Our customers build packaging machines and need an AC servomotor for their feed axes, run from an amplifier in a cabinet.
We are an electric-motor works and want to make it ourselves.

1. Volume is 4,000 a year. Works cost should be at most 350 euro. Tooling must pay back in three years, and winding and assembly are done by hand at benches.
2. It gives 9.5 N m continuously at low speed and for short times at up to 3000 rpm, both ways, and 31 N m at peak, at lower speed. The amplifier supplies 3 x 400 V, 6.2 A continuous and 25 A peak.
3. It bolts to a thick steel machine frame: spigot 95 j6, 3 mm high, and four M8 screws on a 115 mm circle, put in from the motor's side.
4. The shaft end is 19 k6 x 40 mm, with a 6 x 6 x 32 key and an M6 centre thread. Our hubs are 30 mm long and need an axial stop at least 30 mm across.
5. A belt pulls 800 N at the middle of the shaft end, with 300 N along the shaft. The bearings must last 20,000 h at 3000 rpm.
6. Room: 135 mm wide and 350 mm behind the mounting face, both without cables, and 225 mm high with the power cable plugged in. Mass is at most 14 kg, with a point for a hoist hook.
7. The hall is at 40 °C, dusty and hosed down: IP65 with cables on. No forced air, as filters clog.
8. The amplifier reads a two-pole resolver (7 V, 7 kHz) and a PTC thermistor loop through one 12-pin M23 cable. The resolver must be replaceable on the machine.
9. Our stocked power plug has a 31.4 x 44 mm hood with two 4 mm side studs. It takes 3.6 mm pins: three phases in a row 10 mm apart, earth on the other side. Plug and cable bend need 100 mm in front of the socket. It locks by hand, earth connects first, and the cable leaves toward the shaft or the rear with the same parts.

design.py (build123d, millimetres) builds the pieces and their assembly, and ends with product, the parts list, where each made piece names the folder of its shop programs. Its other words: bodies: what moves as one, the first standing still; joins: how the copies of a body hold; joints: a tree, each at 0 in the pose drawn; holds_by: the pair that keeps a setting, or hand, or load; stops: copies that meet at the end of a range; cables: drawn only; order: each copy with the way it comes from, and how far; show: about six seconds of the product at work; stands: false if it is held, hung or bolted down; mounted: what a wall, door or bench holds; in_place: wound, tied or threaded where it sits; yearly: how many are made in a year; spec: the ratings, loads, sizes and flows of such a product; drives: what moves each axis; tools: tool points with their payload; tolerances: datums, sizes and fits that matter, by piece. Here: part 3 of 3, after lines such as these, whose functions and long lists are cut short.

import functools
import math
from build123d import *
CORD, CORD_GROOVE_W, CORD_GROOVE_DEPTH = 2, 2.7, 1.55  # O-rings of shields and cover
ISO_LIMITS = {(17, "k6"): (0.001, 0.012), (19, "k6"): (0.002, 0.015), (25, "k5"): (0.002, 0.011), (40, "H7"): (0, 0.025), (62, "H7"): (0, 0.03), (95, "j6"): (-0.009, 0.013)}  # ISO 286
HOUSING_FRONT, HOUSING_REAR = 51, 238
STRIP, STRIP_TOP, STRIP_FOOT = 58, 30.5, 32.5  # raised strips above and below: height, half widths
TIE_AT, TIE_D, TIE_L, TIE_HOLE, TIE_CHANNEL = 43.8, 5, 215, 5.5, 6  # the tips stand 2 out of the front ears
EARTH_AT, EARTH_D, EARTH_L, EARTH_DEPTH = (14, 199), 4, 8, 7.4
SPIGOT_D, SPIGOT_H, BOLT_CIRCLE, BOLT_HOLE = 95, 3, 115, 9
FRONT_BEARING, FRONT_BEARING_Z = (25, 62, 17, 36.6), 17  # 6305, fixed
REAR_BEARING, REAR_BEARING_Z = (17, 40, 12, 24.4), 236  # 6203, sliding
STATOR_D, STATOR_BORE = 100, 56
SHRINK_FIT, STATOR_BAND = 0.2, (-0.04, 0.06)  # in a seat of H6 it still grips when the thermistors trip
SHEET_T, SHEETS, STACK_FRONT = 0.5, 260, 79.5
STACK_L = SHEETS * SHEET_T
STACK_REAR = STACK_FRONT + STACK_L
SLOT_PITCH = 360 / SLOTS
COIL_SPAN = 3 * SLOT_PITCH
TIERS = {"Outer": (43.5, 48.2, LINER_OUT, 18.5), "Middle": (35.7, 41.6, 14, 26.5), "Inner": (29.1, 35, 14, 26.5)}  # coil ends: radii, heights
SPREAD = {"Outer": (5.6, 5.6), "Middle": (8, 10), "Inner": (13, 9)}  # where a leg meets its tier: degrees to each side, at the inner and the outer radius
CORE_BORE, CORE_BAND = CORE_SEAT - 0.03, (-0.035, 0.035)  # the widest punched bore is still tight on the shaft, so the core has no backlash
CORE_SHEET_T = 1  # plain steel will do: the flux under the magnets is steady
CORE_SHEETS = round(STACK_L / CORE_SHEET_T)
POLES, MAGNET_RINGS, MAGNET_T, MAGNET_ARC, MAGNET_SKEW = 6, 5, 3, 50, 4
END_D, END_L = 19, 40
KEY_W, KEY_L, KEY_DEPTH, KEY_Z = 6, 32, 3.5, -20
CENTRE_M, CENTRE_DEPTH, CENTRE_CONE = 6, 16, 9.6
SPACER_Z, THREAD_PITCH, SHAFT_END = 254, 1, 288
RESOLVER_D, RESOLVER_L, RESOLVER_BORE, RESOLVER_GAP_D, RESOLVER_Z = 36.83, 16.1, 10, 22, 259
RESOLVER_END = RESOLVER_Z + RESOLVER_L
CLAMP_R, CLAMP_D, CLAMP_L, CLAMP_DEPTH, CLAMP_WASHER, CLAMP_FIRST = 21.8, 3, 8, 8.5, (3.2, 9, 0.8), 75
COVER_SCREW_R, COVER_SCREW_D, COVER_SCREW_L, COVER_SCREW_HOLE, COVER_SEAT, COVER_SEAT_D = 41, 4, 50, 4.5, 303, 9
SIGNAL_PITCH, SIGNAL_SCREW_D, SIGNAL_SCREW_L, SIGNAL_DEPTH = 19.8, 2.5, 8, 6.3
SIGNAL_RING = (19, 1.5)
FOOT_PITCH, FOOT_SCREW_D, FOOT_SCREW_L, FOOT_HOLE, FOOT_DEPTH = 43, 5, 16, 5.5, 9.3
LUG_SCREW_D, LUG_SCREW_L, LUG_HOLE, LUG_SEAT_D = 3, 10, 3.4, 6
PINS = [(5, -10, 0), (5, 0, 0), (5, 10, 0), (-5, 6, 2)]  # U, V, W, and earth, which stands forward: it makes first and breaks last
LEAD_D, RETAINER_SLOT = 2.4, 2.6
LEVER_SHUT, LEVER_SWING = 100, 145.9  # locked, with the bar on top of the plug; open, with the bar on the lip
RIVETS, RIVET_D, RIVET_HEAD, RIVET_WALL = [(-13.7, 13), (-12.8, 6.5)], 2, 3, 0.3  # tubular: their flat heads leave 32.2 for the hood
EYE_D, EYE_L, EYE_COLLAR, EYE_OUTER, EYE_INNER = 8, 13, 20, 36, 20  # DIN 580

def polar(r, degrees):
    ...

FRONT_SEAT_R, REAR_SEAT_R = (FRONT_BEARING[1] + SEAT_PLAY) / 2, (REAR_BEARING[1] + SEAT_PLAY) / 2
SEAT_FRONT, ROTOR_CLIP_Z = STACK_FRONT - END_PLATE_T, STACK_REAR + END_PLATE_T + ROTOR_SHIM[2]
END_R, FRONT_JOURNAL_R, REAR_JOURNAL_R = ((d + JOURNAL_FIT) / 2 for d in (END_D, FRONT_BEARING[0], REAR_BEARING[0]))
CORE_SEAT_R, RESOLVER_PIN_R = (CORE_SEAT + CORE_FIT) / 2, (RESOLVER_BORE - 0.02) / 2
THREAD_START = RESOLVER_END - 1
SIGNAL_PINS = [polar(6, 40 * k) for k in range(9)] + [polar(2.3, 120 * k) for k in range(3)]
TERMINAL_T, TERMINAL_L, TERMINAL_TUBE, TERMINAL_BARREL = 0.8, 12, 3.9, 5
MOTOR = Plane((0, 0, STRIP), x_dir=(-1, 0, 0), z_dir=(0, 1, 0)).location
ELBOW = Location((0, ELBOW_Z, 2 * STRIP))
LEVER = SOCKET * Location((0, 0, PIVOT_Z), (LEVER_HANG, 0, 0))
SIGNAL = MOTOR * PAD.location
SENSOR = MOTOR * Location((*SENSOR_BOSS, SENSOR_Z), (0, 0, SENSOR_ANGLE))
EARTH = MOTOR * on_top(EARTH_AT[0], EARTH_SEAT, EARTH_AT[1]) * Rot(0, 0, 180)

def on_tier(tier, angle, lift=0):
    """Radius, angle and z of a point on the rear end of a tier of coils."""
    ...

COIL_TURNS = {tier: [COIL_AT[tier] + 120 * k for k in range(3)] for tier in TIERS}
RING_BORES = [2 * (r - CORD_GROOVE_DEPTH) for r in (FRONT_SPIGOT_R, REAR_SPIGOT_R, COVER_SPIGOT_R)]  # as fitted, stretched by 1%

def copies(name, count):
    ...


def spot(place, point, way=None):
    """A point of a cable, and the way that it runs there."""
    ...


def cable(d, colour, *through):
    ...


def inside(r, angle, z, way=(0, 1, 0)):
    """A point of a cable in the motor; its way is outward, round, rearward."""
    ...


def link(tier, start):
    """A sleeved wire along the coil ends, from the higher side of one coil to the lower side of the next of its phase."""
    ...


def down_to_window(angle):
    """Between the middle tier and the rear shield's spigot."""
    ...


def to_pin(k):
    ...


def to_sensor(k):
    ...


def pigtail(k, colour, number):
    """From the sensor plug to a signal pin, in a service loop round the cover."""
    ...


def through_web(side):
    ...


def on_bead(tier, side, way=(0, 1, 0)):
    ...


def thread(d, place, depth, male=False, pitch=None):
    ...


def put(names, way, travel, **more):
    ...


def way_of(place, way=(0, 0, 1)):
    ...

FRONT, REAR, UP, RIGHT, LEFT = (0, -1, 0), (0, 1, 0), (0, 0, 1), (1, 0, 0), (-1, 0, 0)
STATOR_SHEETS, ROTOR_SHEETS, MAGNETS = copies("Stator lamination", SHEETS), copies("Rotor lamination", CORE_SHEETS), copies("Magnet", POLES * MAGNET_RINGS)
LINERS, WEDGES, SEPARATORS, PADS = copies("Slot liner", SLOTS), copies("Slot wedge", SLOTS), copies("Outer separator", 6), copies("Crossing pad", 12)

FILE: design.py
RIVET_COPIES = copies("Catch rivet", 2 * len(RIVETS))
COILS = {f"{tier} coil-{k + 1}": [int((a + side * COIL_SPAN / 2) % 360 // SLOT_PITCH) for side in (-1, 1)] for tier in TIERS for k, a in enumerate(COIL_TURNS[tier])}  # and their slots
HEAD_Z, LANE_R, COIL_TAIL = STACK_REAR + TIERS["Inner"][3], 43.7, 24  # a coil's wires leave it 24 degrees from its middle
STAR = (35.5, 34, HEAD_Z + 3)
SENSOR_LEADS = [("pink", 1), ("grey", 2), ("red", 3), ("blue", 4), ("yellow", 5), ("green", 6), ("brown", 9), ("white", 10)]  # and their signal pins
RESOLVER_WAYS, PTC_WAYS = [1, 2, 3, 5, 6, 7], [0, 4]
BLACK = "#2b2b2c paint"
INSULATION = "PET film between aramid papers"  # bonded laminate, rated for 155 C: the thermistors trip at 150
WIRE = "enamelled copper wire 2 x 0.75, class F, 40 turns, wound in place, ends taped, impregnated"
FIXED_BEARING = "deep-groove ball bearing 6305-2Z/C3, DIN 625, 25 x 62 x 17, C 23.4 kN, greased for life, polyurea grease for 160 C"
SLIDING_BEARING = "deep-groove ball bearing 6203-2Z/C3, DIN 625, 17 x 40 x 12, C 9.95 kN, greased for life, polyurea grease for 160 C"
RESOLVER = "frameless resolver size 15, 2 poles, 7 V 7 kHz, ratio 0.5"
RECEPTACLE = "signal socket M23, 12 pins, square flange, 160 V 7 A, IP67"


def made(folder, material, finish, **more):
    return {"folder": folder, "material": material, "finish": finish, **more}


def bought(name, material, finish, grams, **more):
    return {"bought": name, "material": material, "finish": finish, "grams": grams, **more}


def screw(d, length, finish="blackened steel"):
    return {"bought": f"ISO4762 M{d}x{length}", "finish": finish}


def held(r, z, size):
    """The tolerance of the round face of radius r at z."""
    return {"at": [0, -r, z], "size": size}


def iso_fit(r, z, nominal, fit):
    """An ISO fit on a face that is drawn within its limits."""
    return held(r, z, [round(nominal + limit - 2 * r, 3) for limit in ISO_LIMITS[nominal, fit]])


product = {
    "name": "Synchronous servomotor, 9.5 N m, 3000 rpm, with resolver",
    "yearly": 4000,
    "pieces": {
        "Housing": made("housing", "aluminium 6063-T6", BLACK),
        "Front shield": made("front_shield", "cast iron", BLACK),
        "Rear shield": made("rear_shield", "aluminium A380", BLACK),
        "Resolver cover": made("resolver_cover", "aluminium A380", BLACK),
        "Power elbow": made("power_elbow", "aluminium A380", BLACK),
        "Socket frame": made("socket_frame", "aluminium A380", BLACK),
        "Shaft": made("shaft", "steel C45", "bright steel", threads=[thread(CENTRE_M, Location((0, 0, CENTRE_DEPTH - END_L)), CENTRE_DEPTH),
                                                                     thread(RESOLVER_BORE, Location((0, 0, SHAFT_END)), SHAFT_END - THREAD_START, True, THREAD_PITCH)]),
        "Collar": made("collar", "free-cutting steel 11SMnPb30", "blackened steel"),
        "Rotor end plate": made("rotor_end_plate", "aluminium 6061-T6", "aluminium"),
        "Resolver spacer": made("resolver_spacer", "stainless steel 303", "stainless steel"),
        "Stator lamination": made("stator_lamination", "electrical steel M400-50A", "steel"),
        "Rotor lamination": made("rotor_lamination", "steel DC01", "steel"),
        "Rotor key": made("rotor_key", "steel C45", "bright steel"),
        "Slot liner": made("slot_liner", INSULATION, "#e9e2cc plastic"),
        "Slot wedge": made("slot_wedge", INSULATION, "#e9e2cc plastic"),
        "Coil sleeve": made("coil_sleeve", INSULATION, "#e9e2cc plastic"),
        "Outer separator": made("outer_separator", INSULATION, "#e9e2cc plastic"),
        "Inner separator": made("inner_separator", INSULATION, "#e9e2cc plastic"),
        "Crossing pad": made("crossing_pad", INSULATION, "#e9e2cc plastic"),
        "Foot gasket": made("foot_gasket", "rubber FKM", "black rubber"),
        "Frame gasket": made("frame_gasket", "rubber NBR", "black rubber"),
        "Rim seal": made("rim_seal", "rubber NBR", "#dcc08c rubber"),
        "Insert rim": made("insert_rim", "PA6-GF30 V0", "#d4d4d0 plastic"),
        "Contact carrier": made("contact_carrier", "PA6-GF30 V0", "black plastic"),
        "Contact retainer": made("contact_retainer", "PA6-GF30 V0", "black plastic"),
        "Contact pin": made("contact_pin", "brass C360", "silver"),
        "Locking lever": made("locking_lever", "structural steel S355", BLACK),
        "Lever catch": made("lever_catch", "stainless spring steel 301", "stainless steel", flexible=True),
        "Pivot pin": made("pivot_pin", "cold-heading steel C10C", "blackened steel", set=True),
        **{f"{tier} coil": bought(WIRE + f", phase {phase}", "copper", "copper", 140) for tier, phase in zip(TIERS, "UVW")},
        "Magnet": bought("NdFeB arc magnet N38UH, 180 C, 54 x 48 x 25.8, 50 degrees", "neodymium", "nickel", 13),
        "Bandage": bought("glass tape in epoxy, 0.5 thick, wound in place", "glass fibre", "#c9b878 plastic", 21),
        "Thermistor": bought("PTC thermistor 150 C, DIN 44081", "ceramic", "blue plastic", 0.2),
        "Front bearing inner": bought(FIXED_BEARING, "bearing steel", "bright steel", 60),
        "Front bearing outer": bought(FIXED_BEARING, "bearing steel", "bright steel", 170),
        "Rear bearing inner": bought(SLIDING_BEARING, "bearing steel", "bright steel", 19),
        "Rear bearing outer": bought(SLIDING_BEARING, "bearing steel", "bright steel", 46),
        "Lip seal": bought("rotary shaft seal 25 x 40 x 7, type AS, FKM", "rubber", "black rubber", 11.8),
        "Bore circlip": bought("bore circlip DIN 472 62 x 2, groove 65 x 2.15", "spring steel", "blackened spring steel", 12, flexible=True),
        "Shaft circlip": bought("shaft circlip DIN 471 25 x 1.2, groove 23.9 x 1.3", "spring steel", "blackened spring steel", 1.8, flexible=True),
        "Rotor circlip": bought("shaft circlip DIN 471 30 x 1.5, groove 28.6 x 1.6", "spring steel", "blackened spring steel", 3.2, flexible=True),
        "Rotor shim": bought("shim ring 30 x 42 x 1, steel, DIN 988", "steel strip, cold rolled", "steel", 5.3),
        "Sensor socket": bought("wire-to-wire socket, 8 ways at 3 mm, keyed, with screw lug, 250 V 5 A, 125 C", "PBT", "white plastic", 2),
        "Sensor plug": bought("wire-to-wire plug, 8 ways at 3 mm, keyed, with latch, 250 V 5 A, 125 C", "PBT", "black plastic", 1.8),
        "Grommet": bought("silicone grommet for an 8 mm hole, 8 x 5, 1.5 mm panel", "silicone", "black rubber", 0.5, flexible=True),
        "Earth washer": bought("spring lock washer M4, DIN 127 B, 4.1 x 7.6 x 0.9", "spring steel", "zinc steel", 0.2),
        "Wave washer": bought("wave spring washer for bearing 6203, 39.6 x 33.2 x 0.5, 70 N", "spring steel", "bright steel", 1.4, flexible=True),
        "Shim": bought("shim ring 28 x 40 x 0.5, steel, DIN 988", "steel strip, cold rolled", "steel", 2.5),
        "Key": bought("parallel key DIN6885 A 6 x 6 x 32, steel C45", "steel C45", "bright steel", 8.7),
        "Eye bolt": bought("eye bolt DIN580 M8, 140 kg, steel C15E", "forged steel C15E", BLACK, 47, threads=[thread(EYE_D, Location(), EYE_L, male=True)]),
        "Resolver stator": bought(RESOLVER, "steel and copper", "steel", 64),
        "Resolver rotor": bought(RESOLVER, "steel and copper", "copper", 26),
        "Resolver nut": {"bought": f"ISO10511 M{RESOLVER_BORE}x{THREAD_PITCH}"},
        "Signal socket": bought(RECEPTACLE, "brass", "nickel", 30),
        "Signal insert": bought(RECEPTACLE, "PBT", "white plastic", 5),
        "Signal pin": bought(RECEPTACLE, "brass", "gold", 0.16),
        "Earth terminal": bought("stamped crimp lug DIN 46234 4-2.5, for 1 to 2.5 mm2", "copper, tinned", "tin", 0.7),
        **{f"{name} O-ring": {"bought": f"ORING {int(bore)}x{CORD}"} for name, bore in zip(("Front", "Rear", "Cover"), RING_BORES)},
        "Signal O-ring": {"bought": "ORING {}x{}".format(*SIGNAL_RING)},
        "Tie bolt": bought(f"motor tie bolt M{TIE_D} x {TIE_L}, socket head, 8.8", "steel", "blackened steel", 35, threads=[thread(TIE_D, Location((0, 0, 22 - TIE_L)), 22, male=True)]),
        "Cover screw": screw(COVER_SCREW_D, COVER_SCREW_L),
        "Foot screw": screw(FOOT_SCREW_D, FOOT_SCREW_L),
        "Frame screw": screw(LUG_SCREW_D, LUG_SCREW_L),
        "Signal screw": screw(SIGNAL_SCREW_D, SIGNAL_SCREW_L),
        "Clamp screw": screw(CLAMP_D, CLAMP_L, "zinc steel"),
        "Sensor screw": screw(CLAMP_D, CLAMP_L, "zinc steel"),
        "Earth screw": screw(EARTH_D, EARTH_L, "zinc steel"),
        "Foot washer": {"bought": "ISO7089 M5", "finish": "blackened steel"},
        "Lock washer": bought("spring lock washer M5, DIN 7980, square section, 5.1 x 8.8 x 1.6", "spring steel", "blackened steel", 0.4),
        "Clamp washer": bought("large or penny washer ISO7093 M3, 9 x 0.8, zinc steel", "mild steel", "zinc steel", 0.35),
        "Sealing washer": bought("flat sealing ring DIN 7603 4 x 8 x 1, aluminium, for M4", "aluminium", BLACK, 0.1),
        "Pivot washer": {"bought": "DIN137 M4", "finish": "blackened steel"},
        "Catch rivet": bought("tubular rivet DIN 7340 A 2 x 0.3 x 3.5, steel", "steel", "blackened steel", 0.05, set=True),
        "Rating label": bought("self-adhesive rating label, polyester film 49 x 35", "PET", "#f0f0dc plastic", 0.3),
        "Warning label": bought("self-adhesive warning label, polyester film, triangle 25", "PET", "#e8b83c plastic", 0.06),
    },
    "tolerances": {
        "Housing": {"features": [held(STATOR_D / 2, STACK_FRONT + STACK_L / 2, "H6")]},
        "Stator lamination": {"features": [held((STATOR_D + SHRINK_FIT) / 2, SHEET_T / 2, list(STATOR_BAND))]},
        "Rotor lamination": {"features": [held(CORE_BORE / 2, CORE_SHEET_T / 2, list(CORE_BAND))]},
        "Shaft": {"features": [iso_fit(END_R, KEY_Z, END_D, "k6"), iso_fit(FRONT_JOURNAL_R, FRONT_BEARING_Z + FRONT_BEARING[2] / 2, FRONT_BEARING[0], "k5"),
                               held(CORE_SEAT_R, STACK_FRONT + STACK_L / 2, "h6"), iso_fit(REAR_JOURNAL_R, REAR_BEARING_Z + REAR_BEARING[2] / 2, REAR_BEARING[0], "k6")]},
        "Front shield": {"features": [iso_fit(SPIGOT_D / 2, -SPIGOT_H / 2, SPIGOT_D, "j6"), iso_fit(FRONT_SEAT_R, FRONT_BEARING_Z + FRONT_BEARING[2] / 2, FRONT_BEARING[1], "H7")]},
        "Rear shield": {"features": [iso_fit(REAR_SEAT_R, REAR_BEARING_Z + REAR_BEARING[2] / 2, REAR_BEARING[1], "H7")]},
    },
    "bodies": {
        "frame": ["Housing-1"],
        "rotor": ["Shaft-1", "Key-1", "Collar-1", *copies("Rotor end plate", 2), "Rotor key-1", *ROTOR_SHEETS, *MAGNETS, "Bandage-1", "Rotor shim-1", "Rotor circlip-1", "Shaft circlip-1", "Front bearing inner-1", "Rear bearing inner-1",
                  "Resolver spacer-1", "Resolver rotor-1", "Resolver nut-1"],
        "lever": ["Locking lever-1", *copies("Lever catch", 2), *RIVET_COPIES],
    },
    "joins": [
        *[[a, b, "glue"] for a, b in zip(STATOR_SHEETS, STATOR_SHEETS[1:])],  # bonding varnish, drawn without thickness
        *[[sheet, "Housing-1", "press"] for sheet in STATOR_SHEETS],  # shrunk in
        *[[name, LINERS[slot], "glue"] for name, slots in COILS.items() for slot in slots],  # impregnating resin
        *[[name, WEDGES[slot], "glue"] for name, slots in COILS.items() for slot in slots],
        *[[liner, STATOR_SHEETS[SHEETS // 2], "glue"] for liner in LINERS],
        *[[sleeve, name, "glue"] for sleeve in copies("Coil sleeve", 2) for name in copies("Outer coil", 3)],
        *[[name, f"Outer coil-{k % 3 + 1}", "glue"] for k, name in enumerate(SEPARATORS)],
        *[[name, f"Outer coil-{k // 2 % 3 + 1}", "glue"] for k, name in enumerate(PADS)],
        *[[paper, name, "glue"] for paper in copies("Inner separator", 2) for name in copies("Middle coil", 3)],
        ["Thermistor-1", "Outer coil-2", "glue"], ["Thermistor-2", "Middle coil-2", "glue"], ["Thermistor-3", "Inner coil-1", "glue"],
        *[[name, "Shaft-1", "press"] for name in (*ROTOR_SHEETS, *copies("Rotor end plate", 2), "Front bearing inner-1", "Rear bearing inner-1", "Collar-1", "Key-1")],
        *[[name, ROTOR_SHEETS[int((k // POLES + 0.5) * CORE_SHEETS / MAGNET_RINGS)], "glue"] for k, name in enumerate(MAGNETS)],
        *[[name, "Bandage-1", "glue"] for name in (*MAGNETS, *copies("Rotor end plate", 2))],
        ["Lip seal-1", "Front shield-1", "press"], ["Bore circlip-1", "Front shield-1", "snap"], ["Shaft circlip-1", "Shaft-1", "snap"], ["Rotor circlip-1", "Shaft-1", "snap"],
        ["Insert rim-1", "Contact carrier-1", "weld"],  # ultrasonic, a shear joint all round the skirt; drawn as welded, without the 0.3 that melts
        ["Sensor plug-1", "Sensor socket-1", "snap"],
        *[[name, "Socket frame-1", "stake"] for name in copies("Pivot pin", 2)],
        ["Rating label-1", "Housing-1", "glue"], ["Warning label-1", "Housing-1", "glue"],
    ],
    "joints": [
        {"name": "shaft", "type": "hinge", "on": "frame", "moves": "rotor", "at": [0, FRONT_BEARING_Z, STRIP], "axis": list(FRONT)},
        {"name": "lever", "type": "hinge", "on": "frame", "moves": "lever", "at": list(LEVER.position), "axis": list(LEFT), "range": [0, LEVER_SWING], "holds_by": ["Pivot washer-1", "Locking lever-1"]},
    ],
    "stops": [{"joint": "lever", "at": end, "between": ["Locking lever-1", "Socket frame-1"]} for end in (0, LEVER_SWING)],
    # 3 coils of 40 turns a phase. The ratings hold with the motor warm: 9.5 N m at 6.2 A, 31 N m within 25 A; 310 V at 3000 rpm when cold
    "drives": [{"joint": "shaft", "by": [STATOR_SHEETS[SHEETS // 2], MAGNETS[len(MAGNETS) // 2]], "rated": 9.5, "peak": 31, "speed": 3000 * 6, "brake": False}],
    "tools": [{"on": "Shaft-1", "at": [0, KEY_Z, STRIP], "payload_kg": 80}],
    # Supply, all from the amplifier in its cabinet, which also carries the fuses, the current limit, the emergency stop and safe torque off:
    # - power, 3 x 400 V, 6.2 A, 25 A peak: contact pins 1 to 3, leads of 1.5 mm2 to phases U, V, W (outer, middle, inner coils), in star
    # - earth: contact pin 4, green-yellow lead, ring terminal on the housing's bare spot face; on by bare joints to elbow and socket frame, and by the pivots to the lever
    # - resolver, 7 V 7 kHz, 70 mA: sensor plug, signal pins 1, 2 (excitation), 3, 4 (cosine), 5, 6 (sine)
    # - thermistors, 2.5 V, 1 mA: sensor plug, signal pins 9, 10, three beads in series. No brake, no fan, no board.
    # The leads are long enough to draw the power socket 20 out, and to lift the cover 80 off and pull the sensor plug.
    # All nine coils are wound alike, are fed at their lower angle and are left at their higher one: from 10 degrees on the slots carry U+, W-, V+, U-, W+, V-.
    "cables": [
        # U: coils at 160, 280 and 40 degrees
        cable(LEAD_D, "black", *[inside(sum(TIERS["Outer"][:2]) / 2, a, STACK_REAR + 7, (0, -1, 0)) for a in (160 - COIL_SPAN / 2 - SPREAD["Outer"][0], 106)], spot(ELBOW, (6, 9.5, -5), UP), spot(ELBOW, (6, 8, 12), (0, -0.2, 1)),
              spot(ELBOW, (5.5, -4, 29), (0, -1, 0.5)), *to_pin(0)),
        link("Outer", 160), link("Outer", 280),
        cable(1.4, "white", inside(*on_tier("Outer", 40 + COIL_TAIL, 0.7), (-0.3, -1, 0.6)), inside(LANE_R, 57, HEAD_Z - 2, (-0.1, -0.5, 1)), inside(41, 46, HEAD_Z + 3, (-0.6, -1, 0.1)), inside(*STAR, (-0.6, -1, 0))),
        # V: coils at 80, 200 and 320 degrees
        cable(LEAD_D, "brown", inside(*on_tier("Middle", 80 - COIL_TAIL, 1.2), (0.2, 1, 0.2)), inside(42.8, 73.5, HEAD_Z + 2.8, (0.25, 1, 0)), *down_to_window(85), spot(ELBOW, (-1, 11, 27), (0.2, -0.4, 1)), *to_pin(1)),
        link("Middle", 80), link("Middle", 200),
        cable(1.4, "white", inside(*on_tier("Middle", 320 + COIL_TAIL, 0.7)), inside(38, 10, HEAD_Z + 2), inside(*STAR)),
        # W: coils at 120, 240 and 0 degrees
        cable(LEAD_D, "grey", inside(30, 120 - COIL_TAIL, HEAD_Z + 1.2, (0.55, 0, 1)), inside(36.3, 120 - COIL_TAIL, HEAD_Z + 4.7, (1, 0, 0)), inside(LANE_R, 120 - COIL_TAIL, HEAD_Z - 2.7, (0, 0, -1)),
              *down_to_window(120 - COIL_TAIL), spot(ELBOW, (6, 11, 34), (0, -0.4, 1)), *to_pin(2)),
        link("Inner", 120), link("Inner", 240),
        cable(1.4, "white", inside(*on_tier("Inner", COIL_TAIL, 0.7), (0.3, 1, 0.3)), inside(*STAR, (0.5, 1, 0.3))),
        cable(LEAD_D, "#8fb82a", spot(EARTH, (TERMINAL_L, 0, TERMINAL_TUBE / 2), (1, 0, 0)), spot(ELBOW, (7, -7, 11), UP), spot(ELBOW, (-1, -3, 27), (-0.6, 0, 1)),
              spot(ELBOW, (-5, -8, 43), (0, -0.8, 1)), *to_pin(3)),
        *[cable(0.9, colour, inside(14, 110 + 7 * k, RESOLVER_END - 1, (0, 0, 1)), inside(21, 120 + 5 * k, RESOLVER_END + 5, (1, 0.4, 0)), *to_sensor(way))
          for k, (way, (colour, _)) in enumerate(zip(RESOLVER_WAYS, SENSOR_LEADS))],
        cable(0.9, "brown", on_bead("Inner", -1, (0, -1, 0.2)), inside(35.5, 110, HEAD_Z + 2.5, (1, 0, 0.1)), inside(39, 116, HEAD_Z + 3.5, (0, 1, 0.1)), *through_web(-1), *to_sensor(PTC_WAYS[0])),
        cable(0.9, "black", on_bead("Inner", 1), inside(37, 134, HEAD_Z + 1, (1, 0.8, -0.4)), inside(43, 141, HEAD_Z - 4, (0.7, 1, -0.7)), on_bead("Outer", -1, (0.3, 1, -0.1))),
        cable(0.9, "black", on_bead("Outer", 1, (-0.3, 1, 0.1)), inside(LANE_R, 165, HEAD_Z - 3, (0, 1, 0.6)), inside(42, 180, HEAD_Z + 2.5, (-0.3, 1, 0.1)), on_bead("Middle", -1)),
        cable(0.9, "white", on_bead("Middle", 1), inside(34, 212, HEAD_Z + 2.5, (-1, 0, 0.1)), inside(30, 195, HEAD_Z + 3.5, (0, -1, 0)), inside(33, 152, HEAD_Z + 4, (0.1, -1, 0.1)), *through_web(1), *to_sensor(PTC_WAYS[1])),
        *[pigtail(way, *lead) for way, lead in zip(RESOLVER_WAYS + PTC_WAYS, SENSOR_LEADS)],
    ],
    # Screws without a lock washer take threadlocker. Tie bolts and foot screws 4 N m, earth screw 2 N m, the smaller screws 1 N m at most. All O-rings are greased.
    "order": [
        # The phase leads are crimped to their contact pins at this stage. Each wedge is drawn in together with its coil; the steps put it first
        {"group": "stator", "steps": [
            {"put": STATOR_SHEETS[:1]}, *[put(sheet, REAR, 2) for sheet in STATOR_SHEETS[1:]],
            put(LINERS, REAR, STACK_L + 10), put(WEDGES, REAR, STACK_L + 10),
            {"put": copies("Outer coil", 3), "in_place": "wound"}, put(PADS[:6], FRONT, 10), put(PADS[6:], REAR, 10), put(SEPARATORS[:3], FRONT, 25), put(SEPARATORS[3:], REAR, 25),
            {"put": copies("Middle coil", 3), "in_place": "wound"}, put("Inner separator-1", FRONT, 20), put("Inner separator-2", REAR, 20),
            {"put": copies("Inner coil", 3), "in_place": "wound"},
            put(copies("Thermistor", 3), REAR, 15), put("Coil sleeve-1", FRONT, 30), put("Coil sleeve-2", REAR, 30)]},
        {"put": ["@stator"]},
        put("Housing-1", FRONT, HOUSING_REAR - HOUSING_FRONT),  # at 180 C it drops over the stator to its shoulder; the window needs to meet the leads only within 3 degrees
        {"group": "rear end", "steps": [
            {"put": ["Rear shield-1"]}, put("Grommet-1", REAR, 25), put("Rear O-ring-1", FRONT, 10), put("Cover O-ring-1", REAR, 20), put("Shim-1", FRONT, 25), put("Wave washer-1", FRONT, 25)]},
        put("@rear end", REAR, 20),
        {"group": "keyed shaft", "steps": [{"put": ["Shaft-1"]}, put("Rotor end plate-1", REAR, SHAFT_END - SEAT_FRONT + 2), put("Rotor key-1", UP, 5)]},
        {"group": "front end", "steps": [
            {"put": ["Front shield-1"]}, put("Front O-ring-1", REAR, 10), put(["Front bearing inner-1", "Front bearing outer-1"], REAR, 50), put("Bore circlip-1", REAR, 30)]},
        # The stacked rotor sheets are warmed to 350 C, and the shaft is pressed home in one stroke and held there until they grip.
        # The magnets are glued on unmagnetised; the bandaged rotor is magnetised whole, and balanced by drilling its end plates.
        # Front bearing and collar are pressed on while the shaft stands on an anvil by its rear shoulder; a sleeve through the seal's bore pushes the inner ring, so no force passes the balls.
        {"group": "rotor", "steps": [
            {"put": ROTOR_SHEETS[:1]}, *[put(sheet, REAR, 2) for sheet in ROTOR_SHEETS[1:]], put("@keyed shaft", FRONT, SHAFT_END - STACK_FRONT + 2),
            *[put(name, way_of(MOTOR, (*polar(1, 360 / POLES * (k % POLES) + MAGNET_SKEW * (k // POLES - MAGNET_RINGS // 2)), 0)), 10) for k, name in enumerate(MAGNETS)],
            put("Rotor end plate-2", REAR, 90), put("Rotor shim-1", REAR, 90), put("Rotor circlip-1", REAR, 90), {"put": ["Bandage-1"], "in_place": "wound"},
            put(["Rear bearing inner-1", "Rear bearing outer-1"], REAR, 50),
            put("@front end", FRONT, 105), put("Shaft circlip-1", FRONT, 60), put("Lip seal-1", FRONT, 55), put("Key-1", UP, 10), put("Collar-1", FRONT, 50)]},
        put("@rotor", FRONT, 242),  # the rear bearing slides into its seat, and the front shield into its register
        put(copies("Tie bolt", 4), REAR, TIE_L + 10),
        put("Resolver spacer-1", REAR, 40), put(["Resolver rotor-1", "Resolver stator-1"], REAR, 35), put("Resolver nut-1", REAR, 15),
        put("Sensor socket-1", REAR, 25), put("Sensor screw-1", REAR, 25),
        # Commutation: 6 A direct current from U to V and W locks the rotor; the resolver's stator is turned until it reads zero, then clamped and sealed with lacquer.
        put(copies("Clamp washer", 3), REAR, 15), put(copies("Clamp screw", 3), REAR, 15),
        {"group": "cover", "steps": [
            {"put": ["Resolver cover-1"]}, put("Signal O-ring-1", way_of(SIGNAL), 10),
            put(["Signal socket-1", "Signal insert-1", *copies("Signal pin", len(SIGNAL_PINS))], way_of(SIGNAL), 15), put(copies("Signal screw", 4), way_of(SIGNAL), 35)]},
        put("Sensor plug-1", way_of(SENSOR, (0, 1, 0)), 10),
        put("@cover", REAR, 35), put(copies("Sealing washer", 4), REAR, 10), put(copies("Cover screw", 4), REAR, COVER_SCREW_L + 10),
        put("Earth terminal-1", UP, 10), put("Earth washer-1", UP, 10), put("Earth screw-1", UP, 15), put("Foot gasket-1", UP, 15), put("Power elbow-1", UP, 15),
        put(copies("Foot washer", 4), UP, 70), put(copies("Lock washer", 4), UP, 70), put(copies("Foot screw", 4), UP, 80),
        {"group": "lever", "steps": [
            {"put": ["Locking lever-1"]}, put("Lever catch-1", RIGHT, 10), put("Lever catch-2", LEFT, 10), put(RIVET_COPIES[:2], RIGHT, 10), put(RIVET_COPIES[2:], LEFT, 10)]},
        # The crimped pins pass gaskets and elbow and are pushed into the carrier; the steps show them without their leads
        {"group": "socket", "steps": [
            {"put": ["Socket frame-1"]}, put("Contact carrier-1", REAR, 30), put("Rim seal-1", FRONT, 25), put("Insert rim-1", FRONT, 25),
            put("@lever", FRONT, 30), put(copies("Pivot washer", 2), FRONT, 20), put("Pivot pin-1", RIGHT, 10), put("Pivot pin-2", LEFT, 10),
            put(copies("Contact pin", len(PINS)), REAR, 30), put("Contact retainer-1", REAR, 15), put("Frame gasket-1", REAR, 10)]},
        put("@socket", FRONT, 20), put(copies("Frame screw", 4), FRONT, 30),
        put("Eye bolt-1", UP, 20), put(["Rating label-1", "Warning label-1"], UP, 5),
    ],
    "show": [{"move": {"shaft": 180}, "seconds": 0.8}, {"move": {"shaft": -90}, "seconds": 0.9}, {"move": {"shaft": 1440}, "seconds": 2.3, "steady": True},
             {"move": {"lever": LEVER_SWING}, "seconds": 0.9}, {"move": {"lever": LEVER_SHUT}, "seconds": 0.5}, {"move": {"lever": 0}, "seconds": 0.7}],
    "stands": False,
    "mounted": ["Front shield-1"],
    "spec": {
        "size": [117, 350, 185], "grams": 12800, "volts": 400, "watts": 3000, "ip": 65,
        "mates": [["Front shield-1", f"PCD {BOLT_CIRCLE}"], ["Shaft-1", f"M{CENTRE_M}"]],
        "loads": [{"on": "Shaft-1", "newtons": 800, "way": [0, 0, -1], "at": [0, KEY_Z, STRIP]}, {"joint": "shaft", "newton_metres": 31}, {"on": "Eye bolt-1", "newtons": 130, "way": [0, 0, 1]}],
    },
}
